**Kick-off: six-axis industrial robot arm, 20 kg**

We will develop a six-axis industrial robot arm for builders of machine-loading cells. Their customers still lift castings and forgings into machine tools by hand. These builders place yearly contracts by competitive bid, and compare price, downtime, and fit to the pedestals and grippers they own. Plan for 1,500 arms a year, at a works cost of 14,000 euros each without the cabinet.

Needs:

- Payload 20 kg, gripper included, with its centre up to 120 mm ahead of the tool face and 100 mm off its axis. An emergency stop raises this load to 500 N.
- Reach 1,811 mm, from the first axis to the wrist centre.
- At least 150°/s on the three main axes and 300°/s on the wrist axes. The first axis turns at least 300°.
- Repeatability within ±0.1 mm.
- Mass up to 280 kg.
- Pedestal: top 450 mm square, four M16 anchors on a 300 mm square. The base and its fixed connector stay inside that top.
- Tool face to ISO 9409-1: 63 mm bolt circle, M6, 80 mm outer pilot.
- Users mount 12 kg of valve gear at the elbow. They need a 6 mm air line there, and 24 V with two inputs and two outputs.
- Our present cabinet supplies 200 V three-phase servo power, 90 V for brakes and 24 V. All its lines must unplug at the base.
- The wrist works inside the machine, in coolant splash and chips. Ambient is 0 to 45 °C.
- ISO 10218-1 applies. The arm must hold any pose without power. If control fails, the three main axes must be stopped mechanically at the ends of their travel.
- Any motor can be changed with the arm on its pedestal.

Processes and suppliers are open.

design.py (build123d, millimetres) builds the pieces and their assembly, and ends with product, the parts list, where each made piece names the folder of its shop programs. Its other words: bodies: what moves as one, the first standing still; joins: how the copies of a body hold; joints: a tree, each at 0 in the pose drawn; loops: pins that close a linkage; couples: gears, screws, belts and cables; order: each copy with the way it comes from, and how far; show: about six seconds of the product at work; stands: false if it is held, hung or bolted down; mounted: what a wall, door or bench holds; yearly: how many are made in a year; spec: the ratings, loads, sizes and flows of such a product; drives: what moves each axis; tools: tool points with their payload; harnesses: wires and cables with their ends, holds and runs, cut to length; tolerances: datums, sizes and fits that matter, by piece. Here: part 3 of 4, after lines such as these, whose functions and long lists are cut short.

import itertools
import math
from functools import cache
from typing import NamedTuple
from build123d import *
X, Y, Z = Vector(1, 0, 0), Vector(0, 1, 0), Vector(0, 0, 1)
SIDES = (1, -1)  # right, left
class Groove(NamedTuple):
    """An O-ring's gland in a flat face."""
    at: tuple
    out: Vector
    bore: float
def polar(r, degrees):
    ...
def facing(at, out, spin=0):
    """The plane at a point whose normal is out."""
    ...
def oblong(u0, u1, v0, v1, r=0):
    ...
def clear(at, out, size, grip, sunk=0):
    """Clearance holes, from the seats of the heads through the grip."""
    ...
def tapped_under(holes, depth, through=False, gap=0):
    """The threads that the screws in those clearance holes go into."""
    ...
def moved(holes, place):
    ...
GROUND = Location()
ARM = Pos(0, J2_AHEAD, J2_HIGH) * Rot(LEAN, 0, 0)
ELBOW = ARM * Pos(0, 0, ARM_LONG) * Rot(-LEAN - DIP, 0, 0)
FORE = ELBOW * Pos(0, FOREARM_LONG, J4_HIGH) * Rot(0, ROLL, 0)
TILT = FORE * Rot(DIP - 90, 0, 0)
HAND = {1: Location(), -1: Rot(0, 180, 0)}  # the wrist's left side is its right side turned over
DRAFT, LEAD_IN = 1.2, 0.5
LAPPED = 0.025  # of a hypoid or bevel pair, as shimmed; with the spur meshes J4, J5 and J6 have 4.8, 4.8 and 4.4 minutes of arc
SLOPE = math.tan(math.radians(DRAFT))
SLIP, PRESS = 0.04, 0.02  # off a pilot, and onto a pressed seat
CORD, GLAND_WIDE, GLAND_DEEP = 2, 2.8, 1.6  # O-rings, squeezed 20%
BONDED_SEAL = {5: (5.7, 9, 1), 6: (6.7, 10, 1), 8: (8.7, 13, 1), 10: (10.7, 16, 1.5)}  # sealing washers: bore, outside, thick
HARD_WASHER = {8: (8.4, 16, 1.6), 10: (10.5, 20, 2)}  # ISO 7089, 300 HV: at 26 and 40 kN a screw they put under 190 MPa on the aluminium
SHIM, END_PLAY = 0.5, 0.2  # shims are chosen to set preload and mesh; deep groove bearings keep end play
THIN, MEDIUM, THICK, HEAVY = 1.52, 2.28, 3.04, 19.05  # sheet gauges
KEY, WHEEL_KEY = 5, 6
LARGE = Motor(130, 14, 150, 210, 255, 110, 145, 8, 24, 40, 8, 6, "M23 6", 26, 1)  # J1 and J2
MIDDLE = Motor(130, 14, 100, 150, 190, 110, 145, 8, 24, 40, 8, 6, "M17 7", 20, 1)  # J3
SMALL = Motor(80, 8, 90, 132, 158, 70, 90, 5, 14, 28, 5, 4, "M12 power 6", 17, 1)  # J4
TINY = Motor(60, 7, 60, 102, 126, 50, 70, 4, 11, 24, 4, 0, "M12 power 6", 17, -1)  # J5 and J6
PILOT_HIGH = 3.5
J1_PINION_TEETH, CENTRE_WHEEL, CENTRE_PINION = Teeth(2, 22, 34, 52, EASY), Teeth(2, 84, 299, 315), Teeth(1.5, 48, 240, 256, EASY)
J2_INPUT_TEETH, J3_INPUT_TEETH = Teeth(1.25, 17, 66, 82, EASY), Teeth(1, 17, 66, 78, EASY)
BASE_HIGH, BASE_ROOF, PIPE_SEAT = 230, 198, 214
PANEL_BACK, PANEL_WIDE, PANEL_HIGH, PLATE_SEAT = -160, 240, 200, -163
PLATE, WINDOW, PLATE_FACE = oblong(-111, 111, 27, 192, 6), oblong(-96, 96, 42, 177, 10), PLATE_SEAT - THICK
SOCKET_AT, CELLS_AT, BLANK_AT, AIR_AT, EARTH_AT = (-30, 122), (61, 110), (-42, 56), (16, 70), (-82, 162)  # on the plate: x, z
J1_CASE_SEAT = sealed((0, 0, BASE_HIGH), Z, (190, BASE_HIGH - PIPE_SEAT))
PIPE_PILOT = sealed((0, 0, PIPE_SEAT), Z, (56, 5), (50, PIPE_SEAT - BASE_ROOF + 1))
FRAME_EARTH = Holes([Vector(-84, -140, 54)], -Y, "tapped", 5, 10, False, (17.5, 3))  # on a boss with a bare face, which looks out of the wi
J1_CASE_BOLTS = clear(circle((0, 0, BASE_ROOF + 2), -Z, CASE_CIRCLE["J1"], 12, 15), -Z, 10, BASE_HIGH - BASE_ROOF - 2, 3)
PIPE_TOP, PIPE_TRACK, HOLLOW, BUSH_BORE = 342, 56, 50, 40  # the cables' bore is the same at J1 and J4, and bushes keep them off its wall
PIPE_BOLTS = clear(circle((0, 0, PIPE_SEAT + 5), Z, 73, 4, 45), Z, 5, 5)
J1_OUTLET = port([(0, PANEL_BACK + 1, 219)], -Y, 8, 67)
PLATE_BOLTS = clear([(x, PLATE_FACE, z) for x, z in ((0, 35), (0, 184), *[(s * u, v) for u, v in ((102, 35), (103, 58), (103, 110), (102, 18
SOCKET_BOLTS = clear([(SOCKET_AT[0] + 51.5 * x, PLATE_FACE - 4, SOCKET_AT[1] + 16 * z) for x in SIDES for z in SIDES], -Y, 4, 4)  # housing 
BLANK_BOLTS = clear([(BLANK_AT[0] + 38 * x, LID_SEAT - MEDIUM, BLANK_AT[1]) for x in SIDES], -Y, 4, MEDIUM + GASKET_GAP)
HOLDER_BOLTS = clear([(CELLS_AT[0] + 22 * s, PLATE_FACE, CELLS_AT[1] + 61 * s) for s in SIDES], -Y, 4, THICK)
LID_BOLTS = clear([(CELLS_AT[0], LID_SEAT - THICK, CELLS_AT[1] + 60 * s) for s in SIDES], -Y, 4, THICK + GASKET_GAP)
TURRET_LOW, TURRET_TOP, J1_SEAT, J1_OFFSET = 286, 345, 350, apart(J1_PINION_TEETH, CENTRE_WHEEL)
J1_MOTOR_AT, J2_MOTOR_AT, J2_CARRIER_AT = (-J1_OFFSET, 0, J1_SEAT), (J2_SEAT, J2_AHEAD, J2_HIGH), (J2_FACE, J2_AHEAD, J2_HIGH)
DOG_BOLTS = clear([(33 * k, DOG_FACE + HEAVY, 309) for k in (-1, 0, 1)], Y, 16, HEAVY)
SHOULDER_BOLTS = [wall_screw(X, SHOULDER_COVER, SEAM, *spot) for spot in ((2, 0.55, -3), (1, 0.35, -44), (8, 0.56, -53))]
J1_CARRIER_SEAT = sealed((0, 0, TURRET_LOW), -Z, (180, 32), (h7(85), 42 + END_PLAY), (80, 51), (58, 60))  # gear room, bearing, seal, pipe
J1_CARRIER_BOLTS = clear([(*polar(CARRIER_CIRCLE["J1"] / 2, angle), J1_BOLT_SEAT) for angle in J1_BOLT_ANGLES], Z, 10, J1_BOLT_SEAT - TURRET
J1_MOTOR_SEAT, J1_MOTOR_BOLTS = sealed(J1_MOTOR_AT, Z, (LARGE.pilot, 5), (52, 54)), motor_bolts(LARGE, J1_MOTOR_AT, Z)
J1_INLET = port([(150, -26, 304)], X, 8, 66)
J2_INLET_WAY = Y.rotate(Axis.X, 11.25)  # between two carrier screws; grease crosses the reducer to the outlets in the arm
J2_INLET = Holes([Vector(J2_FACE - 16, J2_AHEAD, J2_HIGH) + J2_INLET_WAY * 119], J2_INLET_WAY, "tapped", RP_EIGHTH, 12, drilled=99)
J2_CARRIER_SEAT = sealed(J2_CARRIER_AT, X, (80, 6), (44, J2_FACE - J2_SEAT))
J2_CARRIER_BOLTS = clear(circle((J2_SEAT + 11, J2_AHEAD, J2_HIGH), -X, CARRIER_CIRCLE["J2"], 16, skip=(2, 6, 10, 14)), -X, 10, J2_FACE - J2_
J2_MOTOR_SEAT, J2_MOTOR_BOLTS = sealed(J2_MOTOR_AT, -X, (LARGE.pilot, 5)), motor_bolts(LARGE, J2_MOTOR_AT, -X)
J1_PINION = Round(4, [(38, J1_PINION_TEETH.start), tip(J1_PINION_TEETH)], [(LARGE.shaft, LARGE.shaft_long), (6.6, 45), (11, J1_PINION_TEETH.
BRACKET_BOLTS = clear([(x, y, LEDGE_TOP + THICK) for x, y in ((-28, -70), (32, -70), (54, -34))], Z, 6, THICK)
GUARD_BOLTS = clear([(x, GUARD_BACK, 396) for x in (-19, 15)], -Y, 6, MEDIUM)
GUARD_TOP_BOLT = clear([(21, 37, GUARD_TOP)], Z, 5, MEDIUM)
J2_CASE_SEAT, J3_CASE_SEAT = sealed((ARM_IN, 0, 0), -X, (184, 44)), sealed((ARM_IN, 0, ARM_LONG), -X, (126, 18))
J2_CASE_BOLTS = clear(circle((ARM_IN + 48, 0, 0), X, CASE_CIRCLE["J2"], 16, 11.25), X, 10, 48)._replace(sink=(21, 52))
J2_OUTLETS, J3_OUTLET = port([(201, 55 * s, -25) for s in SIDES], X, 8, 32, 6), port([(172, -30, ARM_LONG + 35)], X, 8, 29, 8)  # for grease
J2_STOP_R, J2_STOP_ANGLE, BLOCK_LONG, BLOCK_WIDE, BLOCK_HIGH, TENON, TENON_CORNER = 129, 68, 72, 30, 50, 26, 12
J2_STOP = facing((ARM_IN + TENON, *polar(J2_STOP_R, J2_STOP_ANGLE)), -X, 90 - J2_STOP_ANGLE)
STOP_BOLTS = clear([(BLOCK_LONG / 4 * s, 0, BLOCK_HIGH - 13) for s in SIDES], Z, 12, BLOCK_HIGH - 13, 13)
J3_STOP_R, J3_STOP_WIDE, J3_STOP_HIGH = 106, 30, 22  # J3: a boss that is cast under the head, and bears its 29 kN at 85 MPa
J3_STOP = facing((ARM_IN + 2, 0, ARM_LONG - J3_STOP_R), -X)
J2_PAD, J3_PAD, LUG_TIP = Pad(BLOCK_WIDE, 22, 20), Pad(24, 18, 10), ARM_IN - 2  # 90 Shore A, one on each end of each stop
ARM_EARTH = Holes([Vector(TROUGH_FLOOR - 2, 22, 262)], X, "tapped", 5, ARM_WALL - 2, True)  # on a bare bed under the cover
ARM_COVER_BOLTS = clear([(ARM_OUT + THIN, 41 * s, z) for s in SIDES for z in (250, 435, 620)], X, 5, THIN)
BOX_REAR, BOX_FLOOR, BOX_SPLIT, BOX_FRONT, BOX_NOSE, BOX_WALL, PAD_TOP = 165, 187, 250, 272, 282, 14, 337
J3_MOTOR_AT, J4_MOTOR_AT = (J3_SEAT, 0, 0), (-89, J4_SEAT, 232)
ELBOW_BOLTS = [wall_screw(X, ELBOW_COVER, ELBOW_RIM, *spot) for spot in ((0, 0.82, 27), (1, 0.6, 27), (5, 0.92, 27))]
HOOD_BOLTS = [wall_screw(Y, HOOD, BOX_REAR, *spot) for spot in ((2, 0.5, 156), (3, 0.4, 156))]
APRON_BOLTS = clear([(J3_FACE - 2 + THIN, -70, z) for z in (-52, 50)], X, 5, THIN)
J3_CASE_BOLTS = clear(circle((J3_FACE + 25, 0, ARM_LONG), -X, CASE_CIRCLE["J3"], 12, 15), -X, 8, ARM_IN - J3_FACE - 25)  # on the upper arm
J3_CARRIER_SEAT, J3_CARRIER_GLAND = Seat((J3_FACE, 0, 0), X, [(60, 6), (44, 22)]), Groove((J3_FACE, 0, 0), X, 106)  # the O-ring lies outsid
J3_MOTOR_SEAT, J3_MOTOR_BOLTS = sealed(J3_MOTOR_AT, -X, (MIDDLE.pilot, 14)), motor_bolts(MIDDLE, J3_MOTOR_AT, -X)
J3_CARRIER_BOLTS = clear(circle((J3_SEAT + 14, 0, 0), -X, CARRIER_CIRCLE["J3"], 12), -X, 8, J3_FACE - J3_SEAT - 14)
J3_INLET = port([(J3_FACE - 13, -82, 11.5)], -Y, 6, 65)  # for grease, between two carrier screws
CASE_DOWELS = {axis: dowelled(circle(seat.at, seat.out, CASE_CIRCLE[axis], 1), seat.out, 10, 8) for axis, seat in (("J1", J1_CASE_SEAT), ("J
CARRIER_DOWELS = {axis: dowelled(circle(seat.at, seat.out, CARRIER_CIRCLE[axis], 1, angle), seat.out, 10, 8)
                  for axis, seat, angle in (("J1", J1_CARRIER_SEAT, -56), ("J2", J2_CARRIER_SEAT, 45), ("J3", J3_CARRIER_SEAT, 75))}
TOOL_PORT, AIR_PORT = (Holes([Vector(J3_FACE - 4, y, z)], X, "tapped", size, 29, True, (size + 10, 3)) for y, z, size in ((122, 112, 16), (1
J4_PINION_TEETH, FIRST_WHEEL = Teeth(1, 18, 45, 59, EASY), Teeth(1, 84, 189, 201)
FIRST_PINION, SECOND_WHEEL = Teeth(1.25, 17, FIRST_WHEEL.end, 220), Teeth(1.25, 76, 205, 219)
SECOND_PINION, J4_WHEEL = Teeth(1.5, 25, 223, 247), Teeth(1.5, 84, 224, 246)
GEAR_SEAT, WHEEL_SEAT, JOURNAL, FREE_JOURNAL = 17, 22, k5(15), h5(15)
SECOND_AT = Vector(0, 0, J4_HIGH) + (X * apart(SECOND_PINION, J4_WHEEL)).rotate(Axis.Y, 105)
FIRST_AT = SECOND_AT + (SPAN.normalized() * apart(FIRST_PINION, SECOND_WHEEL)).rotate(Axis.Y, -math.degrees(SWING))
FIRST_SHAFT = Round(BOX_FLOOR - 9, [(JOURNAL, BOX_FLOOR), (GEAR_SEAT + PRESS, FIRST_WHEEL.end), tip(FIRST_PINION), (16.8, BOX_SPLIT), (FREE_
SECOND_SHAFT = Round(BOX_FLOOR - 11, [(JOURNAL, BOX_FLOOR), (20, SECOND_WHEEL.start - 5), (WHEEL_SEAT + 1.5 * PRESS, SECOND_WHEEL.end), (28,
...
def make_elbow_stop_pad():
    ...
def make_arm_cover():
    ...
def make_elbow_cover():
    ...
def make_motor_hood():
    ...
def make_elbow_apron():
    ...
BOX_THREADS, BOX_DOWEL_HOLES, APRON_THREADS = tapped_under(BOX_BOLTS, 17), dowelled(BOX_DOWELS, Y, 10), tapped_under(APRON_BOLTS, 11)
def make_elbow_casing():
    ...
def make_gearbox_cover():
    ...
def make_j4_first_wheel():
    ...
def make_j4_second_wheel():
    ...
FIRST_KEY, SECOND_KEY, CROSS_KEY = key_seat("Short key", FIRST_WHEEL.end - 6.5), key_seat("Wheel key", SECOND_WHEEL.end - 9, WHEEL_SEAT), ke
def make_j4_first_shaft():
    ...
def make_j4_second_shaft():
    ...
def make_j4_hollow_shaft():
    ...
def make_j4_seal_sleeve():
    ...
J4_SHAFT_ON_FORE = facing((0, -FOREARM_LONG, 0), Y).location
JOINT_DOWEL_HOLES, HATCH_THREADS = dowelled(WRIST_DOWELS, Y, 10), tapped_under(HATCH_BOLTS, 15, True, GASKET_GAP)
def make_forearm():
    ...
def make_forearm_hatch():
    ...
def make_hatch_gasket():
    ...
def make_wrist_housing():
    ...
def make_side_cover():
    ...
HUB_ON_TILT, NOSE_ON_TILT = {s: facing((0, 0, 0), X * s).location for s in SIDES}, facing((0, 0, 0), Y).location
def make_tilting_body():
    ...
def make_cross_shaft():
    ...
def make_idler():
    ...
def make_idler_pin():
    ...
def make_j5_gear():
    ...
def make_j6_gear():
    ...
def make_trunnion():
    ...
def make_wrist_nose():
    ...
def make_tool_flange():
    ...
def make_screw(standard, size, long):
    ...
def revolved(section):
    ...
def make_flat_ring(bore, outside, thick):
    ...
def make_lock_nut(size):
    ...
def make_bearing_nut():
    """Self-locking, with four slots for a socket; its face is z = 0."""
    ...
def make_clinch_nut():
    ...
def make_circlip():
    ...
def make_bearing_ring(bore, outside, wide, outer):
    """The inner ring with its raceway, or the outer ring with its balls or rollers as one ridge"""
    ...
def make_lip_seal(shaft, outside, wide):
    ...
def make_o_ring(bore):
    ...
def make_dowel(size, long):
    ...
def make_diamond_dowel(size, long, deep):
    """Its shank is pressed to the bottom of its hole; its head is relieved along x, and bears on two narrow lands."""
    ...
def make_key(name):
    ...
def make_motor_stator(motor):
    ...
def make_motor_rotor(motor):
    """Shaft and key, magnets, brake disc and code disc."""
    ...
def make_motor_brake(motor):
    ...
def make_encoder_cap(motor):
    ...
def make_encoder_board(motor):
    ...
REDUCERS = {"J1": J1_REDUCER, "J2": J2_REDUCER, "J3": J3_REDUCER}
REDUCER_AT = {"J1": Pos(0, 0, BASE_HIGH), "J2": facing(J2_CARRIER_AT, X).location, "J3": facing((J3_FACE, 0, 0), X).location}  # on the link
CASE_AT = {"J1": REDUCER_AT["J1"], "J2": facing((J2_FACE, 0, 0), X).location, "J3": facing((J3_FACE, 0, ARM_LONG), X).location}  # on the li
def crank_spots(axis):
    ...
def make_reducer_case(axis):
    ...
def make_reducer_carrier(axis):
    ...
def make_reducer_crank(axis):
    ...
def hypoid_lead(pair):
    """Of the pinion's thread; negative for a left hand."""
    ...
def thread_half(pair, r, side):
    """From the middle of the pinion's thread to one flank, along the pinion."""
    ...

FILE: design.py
def ring_flank(pair, r, below, side):
    """The point of the ring's flank that the turning thread leaves, at a radius and a depth below the pinion's axis."""
    reach, angles = math.sqrt((pair.pitch_r + 1.5 * pair.addendum) ** 2 - below ** 2), []
    for aside in [reach * k / 40 for k in range(-40, 41)]:
        along = math.sqrt(r ** 2 - (HYPOID_OFFSET + aside) ** 2)
        advance = along - pair.starts * pair.module / 2 * math.atan2(aside, below) - side * (thread_half(pair, math.hypot(aside, below), side) + LAPPED / 2)
        angles.append(side * (math.atan2(along, HYPOID_OFFSET + aside) - advance / (pair.count * pair.module / 2)))
    x, y = polar(r, side * math.degrees(max(angles)) - 360 / pair.count * (side > 0))
    return pair.hand * x, y


def make_hypoid_ring(pair):
    (toe, heel), bore, root = HYPOID_BAND, GEAR_SEAT / 2, pair.pitch_r + 1.25 * pair.addendum
    with BuildPart() as tooth:
        for below in (root, pair.pitch_r, pair.pitch_r - pair.addendum):
            near, far = ([ring_flank(pair, r, below, side) for r in (toe, toe + 2, (toe + heel) / 2, heel - 2, heel - 0.2)] for side in SIDES)
            with BuildSketch(across_z(HYPOID_X - below)):
                with BuildLine():
                    Spline(near)
                    Line(near[-1], far[-1])
                    Spline(far[::-1])
                    Line(far[0], near[0])
                make_face()
        loft()
    with BuildPart() as ring:
        turned([(bore, MID_WALL), (14, MID_WALL), (14, 15), (heel, 15), (heel, HYPOID_X - root), (toe - 1, HYPOID_X - root), (toe - 2, 21.5), (14, 21.5), (14, RING_HUB),
                (bore + LEAD_IN, RING_HUB), (bore, RING_HUB - LEAD_IN)])
        cut_keyway(GEAR_SEAT, KEY, MID_WALL, RING_HUB)
        with PolarLocations(0, pair.count):
            add(tooth.part)
    return ring.part


def make_hypoid_pinion(pair):
    """Its bearing sits between a circlip and a shoulder; the motor's keyed shaft slides in its bore."""
    (clip, shoulder), (start, end), bore, floor = PINION_BEARING, PINION_THREAD, (TINY.shaft + SLIP) / 2, TINY.shaft_long + 0.5
    lead, radii = hypoid_lead(pair), [pair.pitch_r + pair.addendum * k for k in (-1.25, -0.6, 0, 0.5, 1)]
    flank = lambda k, side: [polar(r, 360 * (k / pair.starts + side * thread_half(pair, r, -side * pair.hand) / abs(lead))) for r in radii]
    with BuildSketch(across_z(start)) as section:
        with BuildLine():
            for k in range(pair.starts):
                up, down, following = flank(k, -1), flank(k, 1), flank(k + 1, -1)
                Spline(up)
                RadiusArc(up[-1], down[-1], -radii[-1])
                Spline(down)
                RadiusArc(down[0], following[0], -radii[0])
        make_face()
    with BuildPart() as pinion:
        steps = [(20 - SLIP, clip - 1.2), (19, clip), (PINION_SEAT, shoulder + SHIM), (25, start - 3)]
        turned([(bore, 4), *stepped(4, steps), (radii[-1] + 0.2, start - 1), (radii[-1] + 0.2, start), (0, start), (0, floor), (bore, floor)])
        cut_keyway(TINY.shaft, TINY.key, 4, TINY.shaft_long - 2)
        add(Solid.extrude_linear_with_rotation(section.sketch.face(), (0, 0, start), Z * (end - start), 360 * (end - start) / lead))
    return pinion.part


def on_cone(count, mate, share, above):
    """The (r, z) of a bevel gear at a share of its pitch cone's length, so many modules above the cone."""
    return tuple((Vector(count, mate) / 2 + Vector(mate, -count).normalized() * above) * BEVEL_MODULE * share)[:2]


def cut_bevel_teeth(count, mate):
    """Straight gaps that taper to the apex, with the involute of the back cone; one lies on -x."""
    m, spur, sections = BEVEL_MODULE, count * math.hypot(count, mate) / mate, []
    for share in (BEVEL_TOE - 0.12, 1.15):
        radii = [m * (spur / 2 + k) for k in (-1.25, -1, -0.6, 0, 0.6, 1.25)]
        left, right = ([Vector(polar(share * r, s * (180 / spur - half_tooth(m, spur, r, LAPPED / 2)))) for r in radii] for s in SIDES)
        gap = Wire([Edge.make_spline(left), Edge.make_line(left[-1], right[-1]), Edge.make_spline(right[::-1]), Edge.make_line(right[0], left[0])])
        sections.append(Plane(Z * on_cone(count, mate, share, -spur / 2)[1], x_dir=(mate, 0, -count), z_dir=(count, 0, mate)) * Face(gap))
    gap = loft(sections, ruled=True, mode=Mode.PRIVATE)
    with PolarLocations(0, count, 180):
        add(gap, mode=Mode.SUBTRACT)


def make_bevel_pinion():
    blank = [on_cone(BEVEL_PINION, BEVEL_RING, share, above) for share, above in ((BEVEL_TOE, -1.8), (BEVEL_TOE, 1), (1, 1), (1, -3))]
    end = BEVEL_THREAD.at[0].Z
    steps = [(20, TRUNNION.start - SHIM), (FREE_JOURNAL, TRUNNION_END), (SPLINE_TIP, end - LEAD_IN)]
    with BuildPart() as pinion:
        turned([(0, blank[0][1]), *blank, *stepped(blank[-1][1], steps), (SPLINE_TIP / 2 - LEAD_IN, end), (0, end)])
        cut_bevel_teeth(BEVEL_PINION, BEVEL_RING)
        with BuildSketch(across_z(TRUNNION_END)):
            Circle(FREE_JOURNAL / 2 + LEAD_IN)
            add(outline(Plane.XY, spline_corners(PRESS / 2)), mode=Mode.SUBTRACT)
        extrude(amount=end - TRUNNION_END, mode=Mode.SUBTRACT)
        machine(BEVEL_THREAD)
    return pinion.part


def make_bevel_ring():
    toe, heel = (on_cone(BEVEL_RING, BEVEL_PINION, share, 1) for share in (BEVEL_TOE, 1))
    with BuildPart() as ring:
        turned([(12, 24), (23.5, 24), (23.5, 17), toe, heel, (heel[0], 28), (32.3, 28), (32.3, 36), (12.5, 36), (12, 35.5)])
        cut_bevel_teeth(BEVEL_RING, BEVEL_PINION)
        machine(RING_BOLTS)
    return ring.part


@cache
def make_cable_bush():
    """It lines the mouth of a bore, which is z = 0."""
    r = HOLLOW / 2 + PRESS
    return revolved([(r - 1, -10), (r - LEAD_IN, -10), (r, -9), (r, 0), (r + 2, 0), (r + 2, 3, 1), (BUSH_BORE / 2, 3, 5), (BUSH_BORE / 2, -5, 4)])


def make_grommet():
    """Slit, to go over the wires; its flange lies on z = 0."""
    r, bore = GROMMET_HOLE / 2 + 1.4, WRIST_BUNDLE / 2
    return revolved([(bore, -12, 2), (r - 3, -12), (r + 1, -FOREARM_WALL), (r, -FOREARM_WALL), (r, 0), (r + 4, 0), (r + 4, 4, 1), (bore, 4, 2)])


@cache
def make_fitting(size, stem, bore, nose=0):
    """A threaded fitting with a hexagon: sight glass, air union, tool socket, or with no stem a lock nut."""
    with BuildPart() as fitting:
        with BuildSketch():
            RegularPolygon(size / 2 + 2.5, 6, major_radius=False)
        extrude(amount=5)
        if stem:
            turned([(0, -stem), (size / 2 - LEAD_IN, -stem), (size / 2, LEAD_IN - stem), (size / 2, 6 + nose, 0.8), (0, 6 + nose)])
        if bore:
            turned(oblong(0, bore / 2, -stem - 1, 7 + nose), mode=Mode.SUBTRACT)
    return fitting.part


def make_angled_fitting(size, stem, bore):
    """A fitting whose swivelling head turns its mouth to +x."""
    middle = 5 + size / 2
    with BuildPart() as fitting:
        add(make_fitting(size, stem, 0, size - 1))
        turned([(0, 0), (size / 2 - 1.5, 0), (size / 2 - 1.5, size + 5, 0.8), (0, size + 5)], facing(Z * middle, X))
        if bore:
            turned(oblong(0, bore / 2 - 0.5, -stem, middle), mode=Mode.SUBTRACT)
            turned(oblong(0, bore / 2, -bore / 2, size + 5), facing(Z * middle, X), Mode.SUBTRACT)
    return fitting.part


MODULES = {"phases": (20, -15, 5, 5.4, 7), "brakes": (17, 7, 3, 4.4, 5), "signals": (36, 22, 4, 3.2, 3.2)}  # of the insert: contacts, place, columns, and their two pitches
INSERT = oblong(-42, 42, -17, 17, 3)


def make_base_connector():
    """A heavy-duty bulkhead housing, size 16B, with two locking levers; z points out of the plate."""
    with BuildPart() as housing:
        extrude(outline(Plane.XY, oblong(-56.5, 56.5, -21.5, 21.5, 4)), 4)
        extrude(outline(Plane.XY, oblong(-46.5, 46.5, -21.5, 21.5, 5)), 29)
        extrude(outline(Plane.XY, INSERT), 29, mode=Mode.SUBTRACT)
        for s in SIDES:
            for y in (-23.5, 21.5):
                extrude(outline(across_y(y), [(s * 18, 10, 3), (s * 32, 8, 3), (s * 49, 36, 3), (s * 41, 42, 3), (s * 18, 24, 3)]), -2)
            turned(oblong(0, 3.5, -21.5, 21.5), facing((s * 42, 0, 36), Y))
        machine(clear([(p.X - SOCKET_AT[0], p.Z - SOCKET_AT[1], 4) for p in SOCKET_BOLTS.at], Z, 4, 4))
    return housing.part


def make_connector_insert():
    with BuildPart() as insert:
        extrude(outline(across_z(-6), INSERT), 28)
        with BuildSketch(across_z(22)):
            for count, middle, columns, across, down in MODULES.values():
                rows = math.ceil(count / columns)
                with Locations(*[(middle + (k % columns - (columns - 1) / 2) * across, (k // columns - (rows - 1) / 2) * down) for k in range(count)]):
                    Rectangle(across / 2, across / 2)
        extrude(amount=-6, mode=Mode.SUBTRACT)
    return insert.part


HOLDER_THREADS = [tapped_under(HOLDER_BOLTS, 9), tapped_under(LID_BOLTS, 11, gap=THICK)]


def make_battery_box():
    x, z = CELLS_AT
    with BuildPart() as box:
        extrude(outline(across_y(PLATE_SEAT), oblong(x - 30, x + 30, z - 66, z + 66, 7)), -29)
        extrude(outline(across_y(PLATE_SEAT), oblong(x - 26.4, x + 26.4, z - 50.1, z + 50.1)), -22.4, mode=Mode.SUBTRACT)
        machine(*HOLDER_THREADS)
    return box.part


def make_cell():
    return revolved([(0, 0), (13.1, 0, 1), (13.1, 48.5, 1), (3.5, 48.5), (3.5, 50), (0, 50)])  # IEC LR14


# ================================================================ Where the pieces stand
def on(frame, at, out, spin=0):
    return frame * facing(at, out, spin).location


def point(frame, *at):
    return (frame * Pos(*at)).position


def way(frame, *along):
    return (point(frame, *along) - frame.position).normalized()


def aimed(frame, at, out, toward, sunk):
    """The place of a diamond dowel, whose relief looks toward the pilot or the round dowel."""
    return frame * Plane(Vector(at) - out * sunk, x_dir=Vector(toward) - Vector(at), z_dir=out).location


def meshed(place, teeth, at, mate):
    """The place, at a point, of a gear whose teeth fall into those of the gear at place."""
    to = (place.inverse() * Pos(at)).position
    toward = math.degrees(math.atan2(to.Y, to.X))
    return place * Pos(to) * Rot(0, 0, toward + 180 + (180 + toward * teeth.count) / mate.count)


def threaded(side, ring):
    """The place of a hypoid pinion whose thread falls into the teeth of the ring at its place."""
    pair, upright = HYPOIDS[side], FORE * Plane((0, CROSS_Y, 0), x_dir=Z * side, z_dir=X * side).location
    advance = pair.hand * math.radians((upright.inverse() * ring).orientation.Z) * pair.count * pair.module / 2 - (CROSS_Y - JOINT - PINION_THREAD[0])
    return FORE * Plane(WRIST_MOTOR_AT[side], x_dir=-X * side, z_dir=Y).location * Rot(0, 0, 360 * advance / hypoid_lead(pair))


CARRIER = {"J1": REDUCER_AT["J1"], "J2": REDUCER_AT["J2"], "J3": ELBOW * REDUCER_AT["J3"]}
CASE = {"J1": CASE_AT["J1"], "J2": ARM * CASE_AT["J2"], "J3": ARM * CASE_AT["J3"]}
MOTORS = {"J1": LARGE, "J2": LARGE, "J3": MIDDLE, "J4": SMALL, "J5": TINY, "J6": TINY}
STATOR = {"J1": on(GROUND, J1_MOTOR_AT, -Z), "J2": on(GROUND, J2_MOTOR_AT, X, -90), "J3": on(ELBOW, J3_MOTOR_AT, X, -90), "J4": on(ELBOW, J4_MOTOR_AT, Y, 90),
          "J5": on(FORE, WRIST_MOTOR_AT[1], Y, -90), "J6": on(FORE, WRIST_MOTOR_AT[-1], Y, -90)}
HOLLOW_SHAFT = FORE * J4_SHAFT_ON_FORE
SECOND = meshed(HOLLOW_SHAFT, J4_WHEEL, point(ELBOW, SECOND_AT), SECOND_PINION)
FIRST = meshed(SECOND, SECOND_WHEEL, point(ELBOW, FIRST_AT), FIRST_PINION)
TRAIN = {1: "J5", -1: "J6"}
EAR, HUB, NOSE_PLACE = {s: FORE * HAND[s] for s in SIDES}, {s: TILT * HUB_ON_TILT[s] for s in SIDES}, TILT * NOSE_ON_TILT
IDLERS = {s: meshed(HUB[s], EAR_TEETH, point(FORE, 0, IDLER_Y, 0), IDLER_TEETH) for s in SIDES}
CROSS = {s: meshed(IDLERS[s], IDLER_TEETH, point(FORE, 0, CROSS_Y, 0), CROSS_TEETH) for s in SIDES}
ROTOR = {**STATOR, "J4": meshed(FIRST, FIRST_WHEEL, STATOR["J4"].position, J4_PINION_TEETH), **{TRAIN[s]: threaded(s, CROSS[s]) for s in SIDES}}
CENTRE = meshed(Pos(J1_MOTOR_AT), J1_PINION_TEETH, (0, 0, 0), CENTRE_WHEEL)
SUN = {"J1": (CENTRE, CENTRE_PINION), "J2": (ROTOR["J2"], J2_INPUT_TEETH), "J3": (ROTOR["J3"], J3_INPUT_TEETH)}
CRANKS = {axis: [meshed(*SUN[axis], point(CARRIER[axis], at), REDUCERS[axis].crank) for at in crank_spots(axis)] for axis in REDUCERS}
SADDLES = [RAMP_SADDLE, *[ARM * place for place in ARM_SADDLES], ELBOW * ELBOW_SADDLE]
TIES = [BASE_TIE, TURRET_TIE, ELBOW * CHEEK_TIE, ELBOW * J4_TIE]
BLOCK = ARM * J2_STOP.location
J2_PADS = [on(BLOCK, (s * BLOCK_LONG / 2, 0, BLOCK_HIGH - J2_PAD.wide / 2), X * s) for s in SIDES]
J3_PADS = [on(ARM * J3_STOP.location, X * s * J3_STOP_WIDE / 2, Vector(s, 0, SLOPE).normalized()) * Pos(0, s * (J3_STOP_HIGH - J3_PAD.wide / 2), 0) for s in SIDES]
CONNECTOR = on(GROUND, (SOCKET_AT[0], PLATE_FACE, SOCKET_AT[1]), -Y)
BUSHES = [on(GROUND, (0, 0, BASE_ROOF), -Z), on(GROUND, (0, 0, PIPE_TOP), Z), on(HOLLOW_SHAFT, (0, 0, J4_SHAFT.start), -Z)]  # where the harness bends out of a bore
REDUCER_DOWELS = [(GROUND, CASE_DOWELS["J1"], J1_CASE_SEAT), (GROUND, CARRIER_DOWELS["J1"], J1_CARRIER_SEAT), (GROUND, CARRIER_DOWELS["J2"], J2_CARRIER_SEAT),
                  (ARM, CASE_DOWELS["J2"], J2_CASE_SEAT), (ARM, CASE_DOWELS["J3"], J3_CASE_SEAT), (ELBOW, CARRIER_DOWELS["J3"], J3_CARRIER_SEAT)]
DOWEL_PAIRS = [(ELBOW, BOX_DOWEL_HOLES), (FORE, JOINT_DOWEL_HOLES)]

CAP, BUTTON, LOW_HEAD, TAPER_PLUG = "ISO4762", "ISO7380", "DIN7984", "DIN906"
J1_DRY, J1_WET = (J1_CARRIER_BOLTS._replace(at=[p for p in J1_CARRIER_BOLTS.at if ((p - J1_MOTOR_AT).length < LARGE.pilot / 2) == wet]) for wet in (False, True))
SCREWS = {  # name: standard, length, body, frame, holes. Cap screws are grade 12.9; all but plugs, earth screws and those in lock nuts have a dry locking patch
    "Pipe screw": (CAP, 12, "base", GROUND, PIPE_BOLTS),
    "Base tie screw": (CAP, 10, "base", BASE_TIE, TIE_BOLTS),
    "J1 case screw": (CAP, 50, "base", GROUND, J1_CASE_BOLTS),
    "J1 outlet plug": (BUTTON, 10, "base", GROUND, J1_OUTLET),
    "Plate screw": (BUTTON, 12, "base", GROUND, PLATE_BOLTS),

    "Connector screw": (CAP, 14, "base", GROUND, SOCKET_BOLTS),
    "Blank screw": (BUTTON, 12, "base", GROUND, BLANK_BOLTS),
    "Battery box screw": (BUTTON, 10, "base", GROUND, HOLDER_BOLTS),
    "Battery lid screw": (BUTTON, 16, "base", GROUND, LID_BOLTS),
    "Earth screw": (CAP, 10, "base", GROUND, clear([EARTH_HOLE.at[0] + Y * THICK], Y, EARTH_HOLE.size, 0)),
    "Frame earth screw": (CAP, 8, "base", GROUND, FRAME_EARTH),
    "J1 carrier screw": (CAP, 60, "turret", GROUND, J1_DRY),
    "J1 sealed screw": (CAP, 60, "turret", GROUND, J1_WET),
    "J1 inlet plug": (BUTTON, 10, "turret", GROUND, J1_INLET),
    "J1 motor screw": (CAP, 30, "turret", GROUND, J1_MOTOR_BOLTS),
    "J1 pinion screw": (CAP, 20, "J1 rotor", ROTOR["J1"], clear([Z * J1_PINION.inner[1][1]], Z, LARGE.tap, 0)),
    "J2 carrier screw": (CAP, 45, "turret", GROUND, J2_CARRIER_BOLTS),
    "J2 inlet plug": (TAPER_PLUG, 8, "turret", GROUND, moved(J2_INLET, Pos(-J2_INLET_WAY))),
    "Dog screw": (CAP, 40, "turret", GROUND, DOG_BOLTS),
    "J2 motor screw": (CAP, 30, "turret", GROUND, J2_MOTOR_BOLTS),
    "J2 pinion screw": (CAP, 55, "J2 rotor", ROTOR["J2"], clear([Z * J2_INPUT_TEETH.end], Z, LARGE.tap, 0)),
    "Turret tie screw": (CAP, 10, "turret", TURRET_TIE, TIE_BOLTS),
    "Bracket screw": (CAP, 12, "turret", GROUND, BRACKET_BOLTS),
    "Ramp saddle screw": (CAP, 10, "turret", SADDLES[0], SADDLE_BOLTS),
    "Guard screw": (CAP, 10, "turret", GROUND, GUARD_BOLTS),
    "Guard top screw": (BUTTON, 10, "turret", GROUND, GUARD_TOP_BOLT),
    "Shoulder cover screw": (BUTTON, 12, "turret", GROUND, *SHOULDER_BOLTS),
    "J2 case screw": (CAP, 65, "upper arm", ARM, J2_CASE_BOLTS),
    "Stop screw": (CAP, 60, "upper arm", BLOCK, STOP_BOLTS),
    "Arm earth screw": (CAP, 10, "upper arm", ARM, ARM_EARTH),
    "J3 case screw": (CAP, 40, "upper arm", ARM, J3_CASE_BOLTS),
    "Arm grease plug": (BUTTON, 10, "upper arm", ARM, J2_OUTLETS, J3_OUTLET),
    "J3 inlet plug": (BUTTON, 8, "elbow", ELBOW, J3_INLET),
    "Arm saddle screw": (CAP, 10, "upper arm", ARM, *[moved(SADDLE_BOLTS, place) for place in ARM_SADDLES]),
    "Arm cover screw": (CAP, 10, "upper arm", ARM, ARM_COVER_BOLTS),
    "J3 carrier screw": (CAP, 35, "elbow", ELBOW, J3_CARRIER_BOLTS),
    "J3 motor screw": (CAP, 30, "elbow", ELBOW, J3_MOTOR_BOLTS),
    "J3 pinion screw": (CAP, 50, "J3 rotor", ROTOR["J3"], clear([Z * J3_INPUT_TEETH.end], Z, MIDDLE.tap, 0)),
    "Gearbox screw": (CAP, 30, "elbow", ELBOW, BOX_BOLTS),
    "J4 oil plug": (BUTTON, 10, "elbow", ELBOW, J4_FILL, J4_DRAIN),
    "J4 vent plug": (BUTTON, 8, "elbow", ELBOW, J4_VENT),
    "J4 motor screw": (CAP, 20, "elbow", ELBOW, J4_MOTOR_BOLTS),
    "J4 pinion screw": (CAP, 40, "J4 rotor", ROTOR["J4"], clear([Z * J4_PINION_TEETH.end], Z, SMALL.tap, 0)),
    "Elbow saddle screw": (CAP, 10, "elbow", SADDLES[3], SADDLE_BOLTS),
    "Cheek tie screw": (CAP, 10, "elbow", TIES[2], TIE_BOLTS),
    "J4 tie screw": (BUTTON, 10, "elbow", TIES[3], TIE_BOLTS),
    "Apron screw": (BUTTON, 10, "elbow", ELBOW, APRON_BOLTS),
    "Elbow cover screw": (BUTTON, 12, "elbow", ELBOW, *ELBOW_BOLTS),
    "Hood screw": (BUTTON, 12, "elbow", ELBOW, *HOOD_BOLTS),
    "Forearm screw": (CAP, 70, "forearm", HOLLOW_SHAFT, ROOT_BOLTS),
    "Hatch screw": (BUTTON, 12, "forearm", FORE, HATCH_BOLTS),
    "Wrist screw": (CAP, 120, "forearm", FORE, WRIST_BOLTS),
    "J5 motor screw": (CAP, 16, "forearm", FORE, WRIST_MOTOR_BOLTS[0]),
    "J6 motor screw": (CAP, 16, "forearm", FORE, WRIST_MOTOR_BOLTS[1]),
    "Side cover screw": (BUTTON, 12, "forearm", FORE, *[handed(SIDE_BOLTS, s) for s in SIDES]),
    "Wrist fill plug": (BUTTON, 10, "forearm", FORE, WRIST_FILL),
    "Wrist drain plug": (BUTTON, 8, "forearm", FORE, *[handed(SIDE_PORT, s) for s in SIDES]),
    "J5 gear screw": (LOW_HEAD, 30, "wrist", HUB[1], HUB_BOLTS),
    "Trunnion screw": (LOW_HEAD, 30, "wrist", HUB[-1], HUB_BOLTS),
    "Nose screw": (CAP, 20, "wrist", NOSE_PLACE, NOSE_BOLTS),
    "Bevel shaft screw": (CAP, 16, "bevel shaft", HUB[-1], clear([Z * (EAR_TEETH.end + END_WASHER[2])], Z, BEVEL_THREAD.size, 0)),
    "Bevel ring screw": (CAP, 20, "flange", NOSE_PLACE, RING_BOLTS),
}
SEALED = ("J1 outlet plug", "J1 inlet plug", "J1 sealed screw", "Arm grease plug", "J3 inlet plug", "J4 oil plug", "J4 vent plug",
          "Wrist fill plug", "Wrist drain plug", "J5 gear screw", "Trunnion screw")  # their holes lead out of grease or oil: each has a sealing washer
SPREAD = ("J2 case screw", "J3 carrier screw")  # they bear on aluminium: each has a hardened washer
WASHERS = {name: sizes[SCREWS[name][4].size] for names, sizes in ((SEALED, BONDED_SEAL), (SPREAD, HARD_WASHER)) for name in names}
NUTTED = ("Connector screw", "Blank screw", "Earth screw", "Ramp saddle screw")  # each has a lock nut behind the thick sheet
B7202 = ("angular contact ball bearing 7202, 15 x 35 x 11", 15, 35, 11)
B3204 = ("double row angular contact ball bearing 3204, preloaded, 20 x 47 x 20.6", 20, 47, 20.6)
NUP202 = ("cylindrical roller bearing NUP202 C2, 15 x 35 x 11", 15, 35, 11)
NJ202 = ("cylindrical roller bearing NJ202, 15 x 35 x 11", 15, 35, 11)  # C0 10 kN, against 4.3 at J4's peak torque; the two ribs face each other
B6002 = ("BEARING 6002", 15, 32, 9)
B6813, B6816 = ("deep groove ball bearing 6813, 65 x 85 x 10", 65, 85, 10), ("deep groove ball bearing 6816, 80 x 100 x 10", 80, 100, 10)
B71812 = ("angular contact ball bearing 71812 AC, 60 x 78 x 10", 60, 78, 10)
B71813 = ("angular contact ball bearing 71813 AC, 65 x 85 x 10", 65, 85, 10)
B71819 = ("angular contact ball bearing 71819 AC, 95 x 120 x 13", 95, 120, 13)
# One ring is pressed and the other slides, so that no press goes through the balls; the J4 front bearing's inner ring is backed up on the bench
BEARINGS = {  # name: type and sizes, place, then for the inner and the outer ring its body and the piece that it is pressed to
    "Centre lower bearing": (B6816, Pos(0, 0, TURRET_LOW - 10), "centre gear", "Centre gear-1", "turret", None),
    "Centre upper bearing": (B6813, Pos(0, 0, 318), "centre gear", "Centre gear-1", "turret", None),
    "First rear bearing": (B6002, FIRST * Pos(0, 0, FIRST_SHAFT.start), "J4 first shaft", "J4 first shaft-1", "elbow", None),
    "First front bearing": (B6002, FIRST * Pos(0, 0, BOX_SPLIT), "J4 first shaft", None, "elbow", "Gearbox cover-1"),
    "Second rear bearing": (NJ202, SECOND * Pos(0, 0, SECOND_SHAFT.start), "J4 second shaft", "J4 second shaft-1", "elbow", None),
    "Second front bearing": (NJ202, SECOND * Pos(0, 0, BOX_SPLIT), "J4 second shaft", None, "elbow", "Gearbox cover-1"),
    "J4 rear bearing": (B71812, HOLLOW_SHAFT * Pos(0, 0, J4_REAR), "forearm", None, "elbow", "Elbow casing-1"),
    "J4 front bearing": (B71819, HOLLOW_SHAFT * Pos(0, 0, J4_FRONT), "forearm", "J4 hollow shaft-1", "elbow", "Gearbox cover-1"),
    "Right ear bearing": (B71813, HUB[1] * Pos(0, 0, EAR_BEARING), "wrist", None, "forearm", "Wrist housing-1"),
    "Left ear bearing": (B71813, HUB[-1] * Pos(0, 0, EAR_BEARING), "wrist", None, "forearm", "Wrist housing-1"),
    **{f"{TRAIN[s]} centre bearing": (B7202, CROSS[s] * Pos(0, 0, CROSS_SHAFT.start), f"{TRAIN[s]} cross shaft", f"Cross shaft-{k}", "forearm", None) for k, s in enumerate(SIDES, 1)},
    **{f"{TRAIN[s]} cover bearing": (B7202, CROSS[s] * Pos(0, 0, EAR_OUT), f"{TRAIN[s]} cross shaft", None, "forearm", f"Side cover-{k}") for k, s in enumerate(SIDES, 1)},
    **{f"{TRAIN[s]} idler bearing": (NUP202, IDLERS[s] * Pos(0, 0, IDLER_STEP), "forearm", None, f"{TRAIN[s]} idler", f"Idler-{k}") for k, s in enumerate(SIDES, 1)},
    **{f"{axis} pinion bearing": (B3204, ROTOR[axis] * Pos(0, 0, PINION_BEARING[0]), f"{axis} rotor", f"{axis} hypoid pinion-1", "forearm", None) for axis in TRAIN.values()},
    "Bevel head bearing": (B7202, HUB[-1] * Pos(0, 0, TRUNNION.start), "bevel shaft", None, "wrist", "Trunnion-1"),
    "Bevel tail bearing": (B7202, HUB[-1] * Pos(0, 0, TRUNNION_END - BEVEL_BEARING), "bevel shaft", None, "wrist", "Trunnion-1"),
    "J6 rear bearing": (B71812, NOSE_PLACE * Pos(0, 0, 36), "flange", None, "wrist", "Wrist nose-1"),
    "J6 front bearing": (B71812, NOSE_PLACE * Pos(0, 0, 68), "flange", None, "wrist", "Wrist nose-1"),
}
LARGE_SHIM, SMALL_SHIM = (60.1, 65, SHIM), (15.1, 20, SHIM)
SHIMS = {  # name: sizes, place, body
    "J4 shim": (LARGE_SHIM, HOLLOW_SHAFT * Pos(0, 0, J4_REAR - SHIM), "forearm"),
    "Ear shim": ((65.1, 70, SHIM), HUB[1] * Pos(0, 0, EAR_BEARING + 10), "wrist"),
    "Flange shim": (LARGE_SHIM, NOSE_PLACE * Pos(0, 0, 78), "flange"),
    "Bevel shim": (SMALL_SHIM, HUB[-1] * Pos(0, 0, TRUNNION.start - SHIM), "bevel shaft"),
    "Bevel bearing spacer": ((15.1, 20, TRUNNION_END - TRUNNION.start - 2 * BEVEL_BEARING), HUB[-1] * Pos(0, 0, TRUNNION.start + BEVEL_BEARING), "bevel shaft"),
    "J6 gear spacer": ((15.1, 20, EAR_TEETH.start - TRUNNION_END), HUB[-1] * Pos(0, 0, TRUNNION_END), "bevel shaft"),
    **{f"{TRAIN[s]} {name} shim": (SMALL_SHIM, CROSS[s] * Pos(0, 0, at - SHIM), f"{TRAIN[s]} cross shaft") for s in SIDES for name, at in (("ring", MID_WALL), ("cover", EAR_OUT))},
    **{f"{TRAIN[s]} idler shim": ((15.1, 20, EAR_OUT - EAR_TEETH.end), IDLERS[s] * Pos(0, 0, EAR_TEETH.end), "forearm") for s in SIDES},
    **{f"{axis} pinion shim": ((20.1, 25, SHIM), ROTOR[axis] * Pos(0, 0, PINION_BEARING[1]), f"{axis} rotor") for axis in TRAIN.values()},
    **{f"{axis} pinion spacer": ((42, 46.9, PINION_BEARING[0] - PILOT_HIGH), ROTOR[axis] * Pos(0, 0, PILOT_HIGH), "forearm") for axis in TRAIN.values()},
}
SEALS = {  # name: sizes, place, body, the piece that it is pressed into
    "Pipe seal": ((PIPE_TRACK, 80, 8), on(GROUND, (0, 0, 337), -Z), "turret", "Turret-1"),
    "J4 rear seal": ((J4_TRACK, 95, 10), HOLLOW_SHAFT * Pos(0, 0, BOX_REAR + 0.5), "elbow", "Elbow casing-1"),
    "J4 front seal": ((110, 130, 12), on(HOLLOW_SHAFT, (0, 0, BOX_NOSE - 0.5), -Z), "elbow", "Gearbox cover-1"),
    "Right ear seal": ((HUB_TRACK, 80, 5), HUB[1] * Pos(0, 0, EAR_IN + 0.5), "forearm", "Wrist housing-1"),
    "Left ear seal": ((HUB_TRACK, 80, 5), HUB[-1] * Pos(0, 0, EAR_IN + 0.5), "forearm", "Wrist housing-1"),
    "Flange seal": ((64, 78, 5), on(NOSE_PLACE, (0, 0, NOSE_END - 0.5), -Z), "wrist", "Wrist nose-1"),
}
O_RINGS = {  # name: body, frame, its gland or the seat that has one
    "J1 case O-ring": ("base", GROUND, J1_CASE_SEAT), "J1 carrier O-ring": ("turret", GROUND, J1_CARRIER_SEAT), "J1 motor O-ring": ("turret", GROUND, J1_MOTOR_SEAT),
    "J2 case O-ring": ("upper arm", ARM, J2_CASE_SEAT), "J2 carrier O-ring": ("turret", GROUND, J2_CARRIER_SEAT), "J2 motor O-ring": ("turret", GROUND, J2_MOTOR_SEAT),
    "J3 case O-ring": ("upper arm", ARM, J3_CASE_SEAT), "J3 carrier O-ring": ("elbow", ELBOW, J3_CARRIER_GLAND), "J3 motor O-ring": ("elbow", ELBOW, J3_MOTOR_SEAT),
    "J4 motor O-ring": ("elbow", ELBOW, J4_MOTOR_SEAT), "Forearm O-ring": ("forearm", FORE, ROOT_SEAT), "Sleeve O-ring": ("forearm", FORE, SLEEVE_GLAND),
    "J5 motor O-ring": ("forearm", FORE, WRIST_MOTOR_SEATS[0]), "J6 motor O-ring": ("forearm", FORE, WRIST_MOTOR_SEATS[1]), "Pipe O-ring": ("base", GROUND, PIPE_PILOT),
    "Right hub O-ring": ("wrist", TILT, HUB_SEAT), "Left hub O-ring": ("wrist", TILT, handed(HUB_SEAT, -1)), "Nose O-ring": ("wrist", TILT, BODY_SEAT),
}


def seats(frame, *holes):
    return [on(frame, at, group.out) for group in holes for at in group.at]


def screws(name):
    standard, long, _, frame, *holes = SCREWS[name]
    lift = WASHERS[name][2] if name in WASHERS else 0
    return [place * Pos(0, 0, lift) * make_screw(standard, holes[0].size, long) for place in seats(frame, *holes)]


def washers(name):
    frame, *holes = SCREWS[name][3:]
    return [place * make_flat_ring(*WASHERS[name]) for place in seats(frame, *holes)]


def behind(name):
    """Where the screws come out of the thick sheet."""
    frame, holes = SCREWS[name][3:]
    return [on(frame, at - holes.out * (holes.depth + THICK), -holes.out) for at in holes.at]


def nuts(name):
    return [place * make_lock_nut(SCREWS[name][4].size) for place in behind(name)]


def shim(name):
    return SHIMS[name][1] * make_flat_ring(*SHIMS[name][0])


def ring(name, outer):
    return BEARINGS[name][1] * make_bearing_ring(*BEARINGS[name][0][1:], outer)


def seal(name):
    return SEALS[name][1] * make_lip_seal(*SEALS[name][0])


def gland_bore(gland):
    return gland.bore if isinstance(gland, Groove) else round(gland.steps[1][0])


def o_ring(name):
    _, frame, seat = O_RINGS[name]
    return on(frame, Vector(seat.at) - seat.out * GLAND_DEEP / 2, seat.out) * make_o_ring(gland_bore(seat))


if __name__ == "__main__":
    side_cover, cross_shaft, idler, idler_pin = make_side_cover(), make_cross_shaft(), make_idler(), make_idler_pin()
    saddle, tie_bracket, cell = make_cable_saddle(), make_tie_bracket(), make_cell()
    stop_pad, elbow_stop_pad = make_stop_pad(), make_elbow_stop_pad()
    assembly = Compound(children=[
        GROUND * make_base(),  # Base-1
        GROUND * make_connector_plate(),  # Connector plate-1
        GROUND * make_plate_gasket(),  # Plate gasket-1
        GROUND * make_blank_plate(),  # Blank plate-1
        GROUND * make_blank_gasket(),  # Blank gasket-1
        GROUND * make_battery_lid(),  # Battery lid-1
        GROUND * make_lid_gasket(),  # Lid gasket-1
        GROUND * make_battery_box(),  # Battery box-1
        *[Pos(CELLS_AT[0] + 13.2 * s, PLATE_SEAT + 9.25, CELLS_AT[1] + z) * cell for s in SIDES for z in (-50.1, -0.1)],  # Cell
        CONNECTOR * make_base_connector(),  # Base connector-1
        CONNECTOR * make_connector_insert(),  # Connector insert-1
        seats(GROUND, AIR_INLET)[0] * make_fitting(12, 10, 6, 10),  # Air union-1
        on(ELBOW, AIR_PORT.at[0], X) * make_angled_fitting(12, 31, 6),  # Air outlet-1
        on(GROUND, AIR_INLET.at[0] + Y * THICK, Y) * make_fitting(12, 0, 12),  # Union nut-1
        GROUND * make_cable_pipe(),  # Cable pipe-1
        *[place * make_cable_bush() for place in BUSHES],  # Cable bush
        GROUND * make_turret(),  # Turret-1
        GROUND * make_stop_dog(),  # Stop dog-1
        CENTRE * make_centre_gear(),  # Centre gear-1
        ROTOR["J1"] * make_j1_pinion(),  # J1 pinion-1
        ROTOR["J2"] * make_j2_input_gear(),  # J2 input gear-1
        GROUND * make_shoulder_cover(),  # Shoulder cover-1
        GROUND * make_cable_bracket(),  # Cable bracket-1
        GROUND * make_cable_guard(),  # Cable guard-1
        *[place * make_clinch_nut() for place in behind("Guard screw")],  # Clinch nut
        on(GROUND, TAB_HOLE.at[0], Y) * make_flat_ring(5, TAB_HOLE.size, 8),  # Clinch bush-1
        *[place * saddle for place in SADDLES],  # Cable saddle
        *[place * tie_bracket for place in TIES],  # Tie bracket
        ARM * make_upper_arm(),  # Upper arm-1
        ARM * make_arm_cover(),  # Arm cover-1
        BLOCK * make_stop_block(),  # Stop block-1
        *[place * stop_pad for place in J2_PADS],  # Stop pad
        *[place * elbow_stop_pad for place in J3_PADS],  # Elbow stop pad
        ELBOW * make_elbow_casing(),  # Elbow casing-1
        ELBOW * make_gearbox_cover(),  # Gearbox cover-1
        ELBOW * make_elbow_cover(),  # Elbow cover-1
        ELBOW * make_elbow_apron(),  # Elbow apron-1
        ELBOW * make_motor_hood(),  # Motor hood-1
        on(ELBOW, TOOL_PORT.at[0], X, 90) * make_angled_fitting(16, 31, 0),  # Tool socket-1
        *[place * make_fitting(16, 9, 0) for place in seats(ELBOW, J4_GLASS) + seats(FORE, WRIST_GLASS)],  # Sight glass
        ROTOR["J3"] * make_j3_input_gear(),  # J3 input gear-1
        ROTOR["J4"] * make_j4_pinion(),  # J4 pinion-1
        FIRST * make_j4_first_shaft(),  # J4 first shaft-1
        FIRST * make_j4_first_wheel(),  # J4 first wheel-1
        SECOND * make_j4_second_shaft(),  # J4 second shaft-1
        SECOND * make_j4_second_wheel(),  # J4 second wheel-1
        HOLLOW_SHAFT * make_j4_hollow_shaft(),  # J4 hollow shaft-1
        HOLLOW_SHAFT * make_j4_seal_sleeve(),  # J4 seal sleeve-1
        HOLLOW_SHAFT * Pos(0, 0, J4_REAR - SHIM) * make_bearing_nut(),  # J4 bearing nut-1
        FORE * make_forearm(),  # Forearm-1
        FORE * make_forearm_hatch(),  # Forearm hatch-1
        FORE * make_hatch_gasket(),  # Hatch gasket-1
        on(FORE, (0, BULKHEAD, 0), Y) * make_grommet(),  # Forearm grommet-1
        FORE * make_wrist_housing(),  # Wrist housing-1
        *[EAR[s] * side_cover for s in SIDES],  # Side cover
        *[CROSS[s] * cross_shaft for s in SIDES],  # Cross shaft
        *[IDLERS[s] * idler for s in SIDES],  # Idler
        *[on(EAR[s], (0, IDLER_Y, -ECCENTRIC), X, 90) * idler_pin for s in SIDES],  # Idler pin
        CROSS[1] * make_hypoid_ring(HYPOIDS[1]),  # J5 hypoid ring-1
        CROSS[-1] * make_hypoid_ring(HYPOIDS[-1]),  # J6 hypoid ring-1
        ROTOR["J5"] * make_hypoid_pinion(HYPOIDS[1]),  # J5 hypoid pinion-1
        ROTOR["J6"] * make_hypoid_pinion(HYPOIDS[-1]),  # J6 hypoid pinion-1
        TILT * make_tilting_body(),  # Tilting body-1
        HUB[1] * make_j5_gear(),  # J5 gear-1
        HUB[-1] * make_trunnion(),  # Trunnion-1
        HUB[-1] * make_j6_gear(),  # J6 gear-1
        HUB[-1] * make_bevel_pinion(),  # Bevel pinion-1
        NOSE_PLACE * make_bevel_ring(),  # Bevel ring-1
        NOSE_PLACE * make_wrist_nose(),  # Wrist nose-1
        NOSE_PLACE * make_tool_flange(),  # Tool flange-1
        FIRST * FIRST_KEY.floor.location * make_key("Short key"),  # Short key-1
        SECOND * SECOND_KEY.floor.location * make_key("Wheel key"),  # Wheel key-1
        *[CROSS[s] * CROSS_KEY.floor.location * make_key("Ring key") for s in SIDES],  # Ring key
        *[ROTOR[axis] * Pos(0, 0, PINION_BEARING[0]) * make_circlip() for axis in TRAIN.values()],  # Circlip
        *[HUB[1] * Pos(at - Z * 8) * make_dowel(5, 16) for at in HUB_DOWELS.at],  # Hub dowel
        *[place * Pos(0, 0, -8) * make_dowel(6, 16) for place in seats(HOLLOW_SHAFT, ROOT_DOWEL) + [on(frame, holes.at[0], Y) for frame, holes in DOWEL_PAIRS]],  # Dowel
        *[aimed(frame, holes.at[1], holes.out, holes.at[0], holes.depth) * make_diamond_dowel(6, 17, holes.depth) for frame, holes in DOWEL_PAIRS],  # Diamond dowel
        *[on(EAR[s], Vector(at) - X * 5, X) * make_dowel(4, 10) for s in SIDES for at in SIDE_DOWELS],  # Cover dowel
        *[aimed(frame, holes.at[0], holes.out, seat.at, holes.depth) * make_diamond_dowel(8, 20, holes.depth) for frame, holes, seat in REDUCER_DOWELS],  # Reducer dowel
        CASE["J1"] * make_reducer_case("J1"),  # J1 reducer case-1
        CARRIER["J1"] * make_reducer_carrier("J1"),  # J1 reducer carrier-1
        *[place * make_reducer_crank("J1") for place in CRANKS["J1"]],  # J1 reducer crank
        CASE["J2"] * make_reducer_case("J2"),  # J2 reducer case-1
        CARRIER["J2"] * make_reducer_carrier("J2"),  # J2 reducer carrier-1
        *[place * make_reducer_crank("J2") for place in CRANKS["J2"]],  # J2 reducer crank
        CASE["J3"] * make_reducer_case("J3"),  # J3 reducer case-1
        CARRIER["J3"] * make_reducer_carrier("J3"),  # J3 reducer carrier-1
        *[place * make_reducer_crank("J3") for place in CRANKS["J3"]],  # J3 reducer crank

        STATOR["J1"] * make_motor_stator(LARGE),  # J1 motor stator-1
        ROTOR["J1"] * make_motor_rotor(LARGE),  # J1 motor rotor-1
        STATOR["J1"] * make_motor_brake(LARGE),  # J1 motor brake-1
        STATOR["J1"] * make_encoder_board(LARGE),  # J1 motor encoder board-1
        STATOR["J1"] * make_encoder_cap(LARGE),  # J1 motor encoder cap-1
        STATOR["J2"] * make_motor_stator(LARGE),  # J2 motor stator-1
        ROTOR["J2"] * make_motor_rotor(LARGE),  # J2 motor rotor-1
        STATOR["J2"] * make_motor_brake(LARGE),  # J2 motor brake-1
        STATOR["J2"] * make_encoder_board(LARGE),  # J2 motor encoder board-1
        STATOR["J2"] * make_encoder_cap(LARGE),  # J2 motor encoder cap-1
        STATOR["J3"] * make_motor_stator(MIDDLE),  # J3 motor stator-1
        ROTOR["J3"] * make_motor_rotor(MIDDLE),  # J3 motor rotor-1
        STATOR["J3"] * make_motor_brake(MIDDLE),  # J3 motor brake-1
        STATOR["J3"] * make_encoder_board(MIDDLE),  # J3 motor encoder board-1
        STATOR["J3"] * make_encoder_cap(MIDDLE),  # J3 motor encoder cap-1
        STATOR["J4"] * make_motor_stator(SMALL),  # J4 motor stator-1
        ROTOR["J4"] * make_motor_rotor(SMALL),  # J4 motor rotor-1
        STATOR["J4"] * make_motor_brake(SMALL),  # J4 motor brake-1
        STATOR["J4"] * make_encoder_board(SMALL),  # J4 motor encoder board-1
        STATOR["J4"] * make_encoder_cap(SMALL),  # J4 motor encoder cap-1
        STATOR["J5"] * make_motor_stator(TINY),  # J5 motor stator-1
        ROTOR["J5"] * make_motor_rotor(TINY),  # J5 motor rotor-1
        STATOR["J5"] * make_motor_brake(TINY),  # J5 motor brake-1
        STATOR["J5"] * make_encoder_board(TINY),  # J5 motor encoder board-1
        STATOR["J5"] * make_encoder_cap(TINY),  # J5 motor encoder cap-1
        STATOR["J6"] * make_motor_stator(TINY),  # J6 motor stator-1
        ROTOR["J6"] * make_motor_rotor(TINY),  # J6 motor rotor-1
        STATOR["J6"] * make_motor_brake(TINY),  # J6 motor brake-1
        STATOR["J6"] * make_encoder_board(TINY),  # J6 motor encoder board-1
        STATOR["J6"] * make_encoder_cap(TINY),  # J6 motor encoder cap-1
        ring("Centre lower bearing", False),  # Centre lower bearing inner ring-1
        ring("Centre lower bearing", True),  # Centre lower bearing outer ring-1
        ring("Centre upper bearing", False),  # Centre upper bearing inner ring-1
        ring("Centre upper bearing", True),  # Centre upper bearing outer ring-1
        ring("First rear bearing", False),  # First rear bearing inner ring-1
        ring("First rear bearing", True),  # First rear bearing outer ring-1
        ring("First front bearing", False),  # First front bearing inner ring-1
        ring("First front bearing", True),  # First front bearing outer ring-1
        ring("Second rear bearing", False),  # Second rear bearing inner ring-1
        ring("Second rear bearing", True),  # Second rear bearing outer ring-1
        ring("Second front bearing", False),  # Second front bearing inner ring-1
        ring("Second front bearing", True),  # Second front bearing outer ring-1
        ring("J4 rear bearing", False),  # J4 rear bearing inner ring-1
        ring("J4 rear bearing", True),  # J4 rear bearing outer ring-1
        ring("J4 front bearing", False),  # J4 front bearing inner ring-1
        ring("J4 front bearing", True),  # J4 front bearing outer ring-1
        ring("Right ear bearing", False),  # Right ear bearing inner ring-1
        ring("Right ear bearing", True),  # Right ear bearing outer ring-1
        ring("Left ear bearing", False),  # Left ear bearing inner ring-1
        ring("Left ear bearing", True),  # Left ear bearing outer ring-1
        ring("J5 centre bearing", False),  # J5 centre bearing inner ring-1
        ring("J5 centre bearing", True),  # J5 centre bearing outer ring-1
        ring("J6 centre bearing", False),  # J6 centre bearing inner ring-1
        ring("J6 centre bearing", True),  # J6 centre bearing outer ring-1
        ring("J5 cover bearing", False),  # J5 cover bearing inner ring-1
        ring("J5 cover bearing", True),  # J5 cover bearing outer ring-1
        ring("J6 cover bearing", False),  # J6 cover bearing inner ring-1
        ring("J6 cover bearing", True),  # J6 cover bearing outer ring-1
        ring("J5 idler bearing", False),  # J5 idler bearing inner ring-1
        ring("J5 idler bearing", True),  # J5 idler bearing outer ring-1
        ring("J6 idler bearing", False),  # J6 idler bearing inner ring-1
        ring("J6 idler bearing", True),  # J6 idler bearing outer ring-1
        ring("J5 pinion bearing", False),  # J5 pinion bearing inner ring-1
        ring("J5 pinion bearing", True),  # J5 pinion bearing outer ring-1
        ring("J6 pinion bearing", False),  # J6 pinion bearing inner ring-1
        ring("J6 pinion bearing", True),  # J6 pinion bearing outer ring-1
        ring("Bevel head bearing", False),  # Bevel head bearing inner ring-1
        ring("Bevel head bearing", True),  # Bevel head bearing outer ring-1
        ring("Bevel tail bearing", False),  # Bevel tail bearing inner ring-1
        ring("Bevel tail bearing", True),  # Bevel tail bearing outer ring-1
        ring("J6 rear bearing", False),  # J6 rear bearing inner ring-1
        ring("J6 rear bearing", True),  # J6 rear bearing outer ring-1
        ring("J6 front bearing", False),  # J6 front bearing inner ring-1
        ring("J6 front bearing", True),  # J6 front bearing outer ring-1
        seal("Pipe seal"),  # Pipe seal-1
        seal("J4 rear seal"),  # J4 rear seal-1
        seal("J4 front seal"),  # J4 front seal-1
        seal("Right ear seal"),  # Right ear seal-1
        seal("Left ear seal"),  # Left ear seal-1
        seal("Flange seal"),  # Flange seal-1
        o_ring("J1 case O-ring"),  # J1 case O-ring-1
        o_ring("J1 carrier O-ring"),  # J1 carrier O-ring-1
        o_ring("J1 motor O-ring"),  # J1 motor O-ring-1
        o_ring("J2 case O-ring"),  # J2 case O-ring-1
        o_ring("J2 carrier O-ring"),  # J2 carrier O-ring-1
        o_ring("J2 motor O-ring"),  # J2 motor O-ring-1
        o_ring("J3 case O-ring"),  # J3 case O-ring-1
        o_ring("J3 carrier O-ring"),  # J3 carrier O-ring-1
        o_ring("J3 motor O-ring"),  # J3 motor O-ring-1
        o_ring("J4 motor O-ring"),  # J4 motor O-ring-1
        o_ring("Forearm O-ring"),  # Forearm O-ring-1
        o_ring("Sleeve O-ring"),  # Sleeve O-ring-1
        o_ring("J5 motor O-ring"),  # J5 motor O-ring-1
        o_ring("J6 motor O-ring"),  # J6 motor O-ring-1
        o_ring("Pipe O-ring"),  # Pipe O-ring-1
        o_ring("Right hub O-ring"),  # Right hub O-ring-1
        o_ring("Left hub O-ring"),  # Left hub O-ring-1
        o_ring("Nose O-ring"),  # Nose O-ring-1
        *screws("Pipe screw"),  # Pipe screw
        *screws("Base tie screw"),  # Base tie screw
        *screws("J1 case screw"),  # J1 case screw
        *screws("J1 outlet plug"),  # J1 outlet plug
        *screws("Plate screw"),  # Plate screw
        *screws("Connector screw"),  # Connector screw
        *screws("Blank screw"),  # Blank screw
        *screws("Battery box screw"),  # Battery box screw
        *screws("Battery lid screw"),  # Battery lid screw
        *screws("Earth screw"),  # Earth screw
        *screws("Frame earth screw"),  # Frame earth screw
        *screws("J1 carrier screw"),  # J1 carrier screw
        *screws("J1 sealed screw"),  # J1 sealed screw
        *screws("J1 inlet plug"),  # J1 inlet plug
        *screws("J1 motor screw"),  # J1 motor screw
        *screws("J1 pinion screw"),  # J1 pinion screw
        *screws("J2 carrier screw"),  # J2 carrier screw
        *screws("J2 inlet plug"),  # J2 inlet plug
        *screws("Dog screw"),  # Dog screw
        *screws("J2 motor screw"),  # J2 motor screw
        *screws("J2 pinion screw"),  # J2 pinion screw
        *screws("Turret tie screw"),  # Turret tie screw
        *screws("Bracket screw"),  # Bracket screw
        *screws("Ramp saddle screw"),  # Ramp saddle screw
        *screws("Guard screw"),  # Guard screw
        *screws("Guard top screw"),  # Guard top screw
        *screws("Shoulder cover screw"),  # Shoulder cover screw
        *screws("J2 case screw"),  # J2 case screw
        *screws("Stop screw"),  # Stop screw
        *screws("Arm earth screw"),  # Arm earth screw
        *screws("J3 case screw"),  # J3 case screw
        *screws("Arm grease plug"),  # Arm grease plug
        *screws("J3 inlet plug"),  # J3 inlet plug
        *screws("Arm saddle screw"),  # Arm saddle screw
        *screws("Arm cover screw"),  # Arm cover screw
        *screws("J3 carrier screw"),  # J3 carrier screw
        *screws("J3 motor screw"),  # J3 motor screw
        *screws("J3 pinion screw"),  # J3 pinion screw
        *screws("Gearbox screw"),  # Gearbox screw
        *screws("J4 oil plug"),  # J4 oil plug
        *screws("J4 vent plug"),  # J4 vent plug
        *screws("J4 motor screw"),  # J4 motor screw
        *screws("J4 pinion screw"),  # J4 pinion screw
        *screws("Elbow saddle screw"),  # Elbow saddle screw
        *screws("Cheek tie screw"),  # Cheek tie screw
        *screws("J4 tie screw"),  # J4 tie screw
        *screws("Apron screw"),  # Apron screw
        *screws("Elbow cover screw"),  # Elbow cover screw
        *screws("Hood screw"),  # Hood screw
        *screws("Forearm screw"),  # Forearm screw
        *screws("Hatch screw"),  # Hatch screw
        *screws("Wrist screw"),  # Wrist screw
        *screws("J5 motor screw"),  # J5 motor screw
        *screws("J6 motor screw"),  # J6 motor screw
        *screws("Side cover screw"),  # Side cover screw
        *screws("Wrist fill plug"),  # Wrist fill plug
        *screws("Wrist drain plug"),  # Wrist drain plug
        *screws("J5 gear screw"),  # J5 gear screw
        *screws("Trunnion screw"),  # Trunnion screw
        *screws("Nose screw"),  # Nose screw
        *screws("Bevel shaft screw"),  # Bevel shaft screw
        *screws("Bevel ring screw"),  # Bevel ring screw
        shim("J4 shim"),  # J4 shim-1
        shim("Ear shim"),  # Ear shim-1
        shim("Flange shim"),  # Flange shim-1
        shim("Bevel shim"),  # Bevel shim-1
        shim("Bevel bearing spacer"),  # Bevel bearing spacer-1
        shim("J6 gear spacer"),  # J6 gear spacer-1
        HUB[-1] * Pos(0, 0, EAR_TEETH.end) * make_flat_ring(*END_WASHER),  # End washer-1
        shim("J5 ring shim"),  # J5 ring shim-1
        shim("J5 cover shim"),  # J5 cover shim-1
        shim("J6 ring shim"),  # J6 ring shim-1
        shim("J6 cover shim"),  # J6 cover shim-1
        shim("J5 idler shim"),  # J5 idler shim-1
        shim("J6 idler shim"),  # J6 idler shim-1
        shim("J5 pinion shim"),  # J5 pinion shim-1
        shim("J6 pinion shim"),  # J6 pinion shim-1
        shim("J5 pinion spacer"),  # J5 pinion spacer-1
        shim("J6 pinion spacer"),  # J6 pinion spacer-1
        *washers("J1 outlet plug"),  # J1 outlet plug washer
        *washers("J1 inlet plug"),  # J1 inlet plug washer
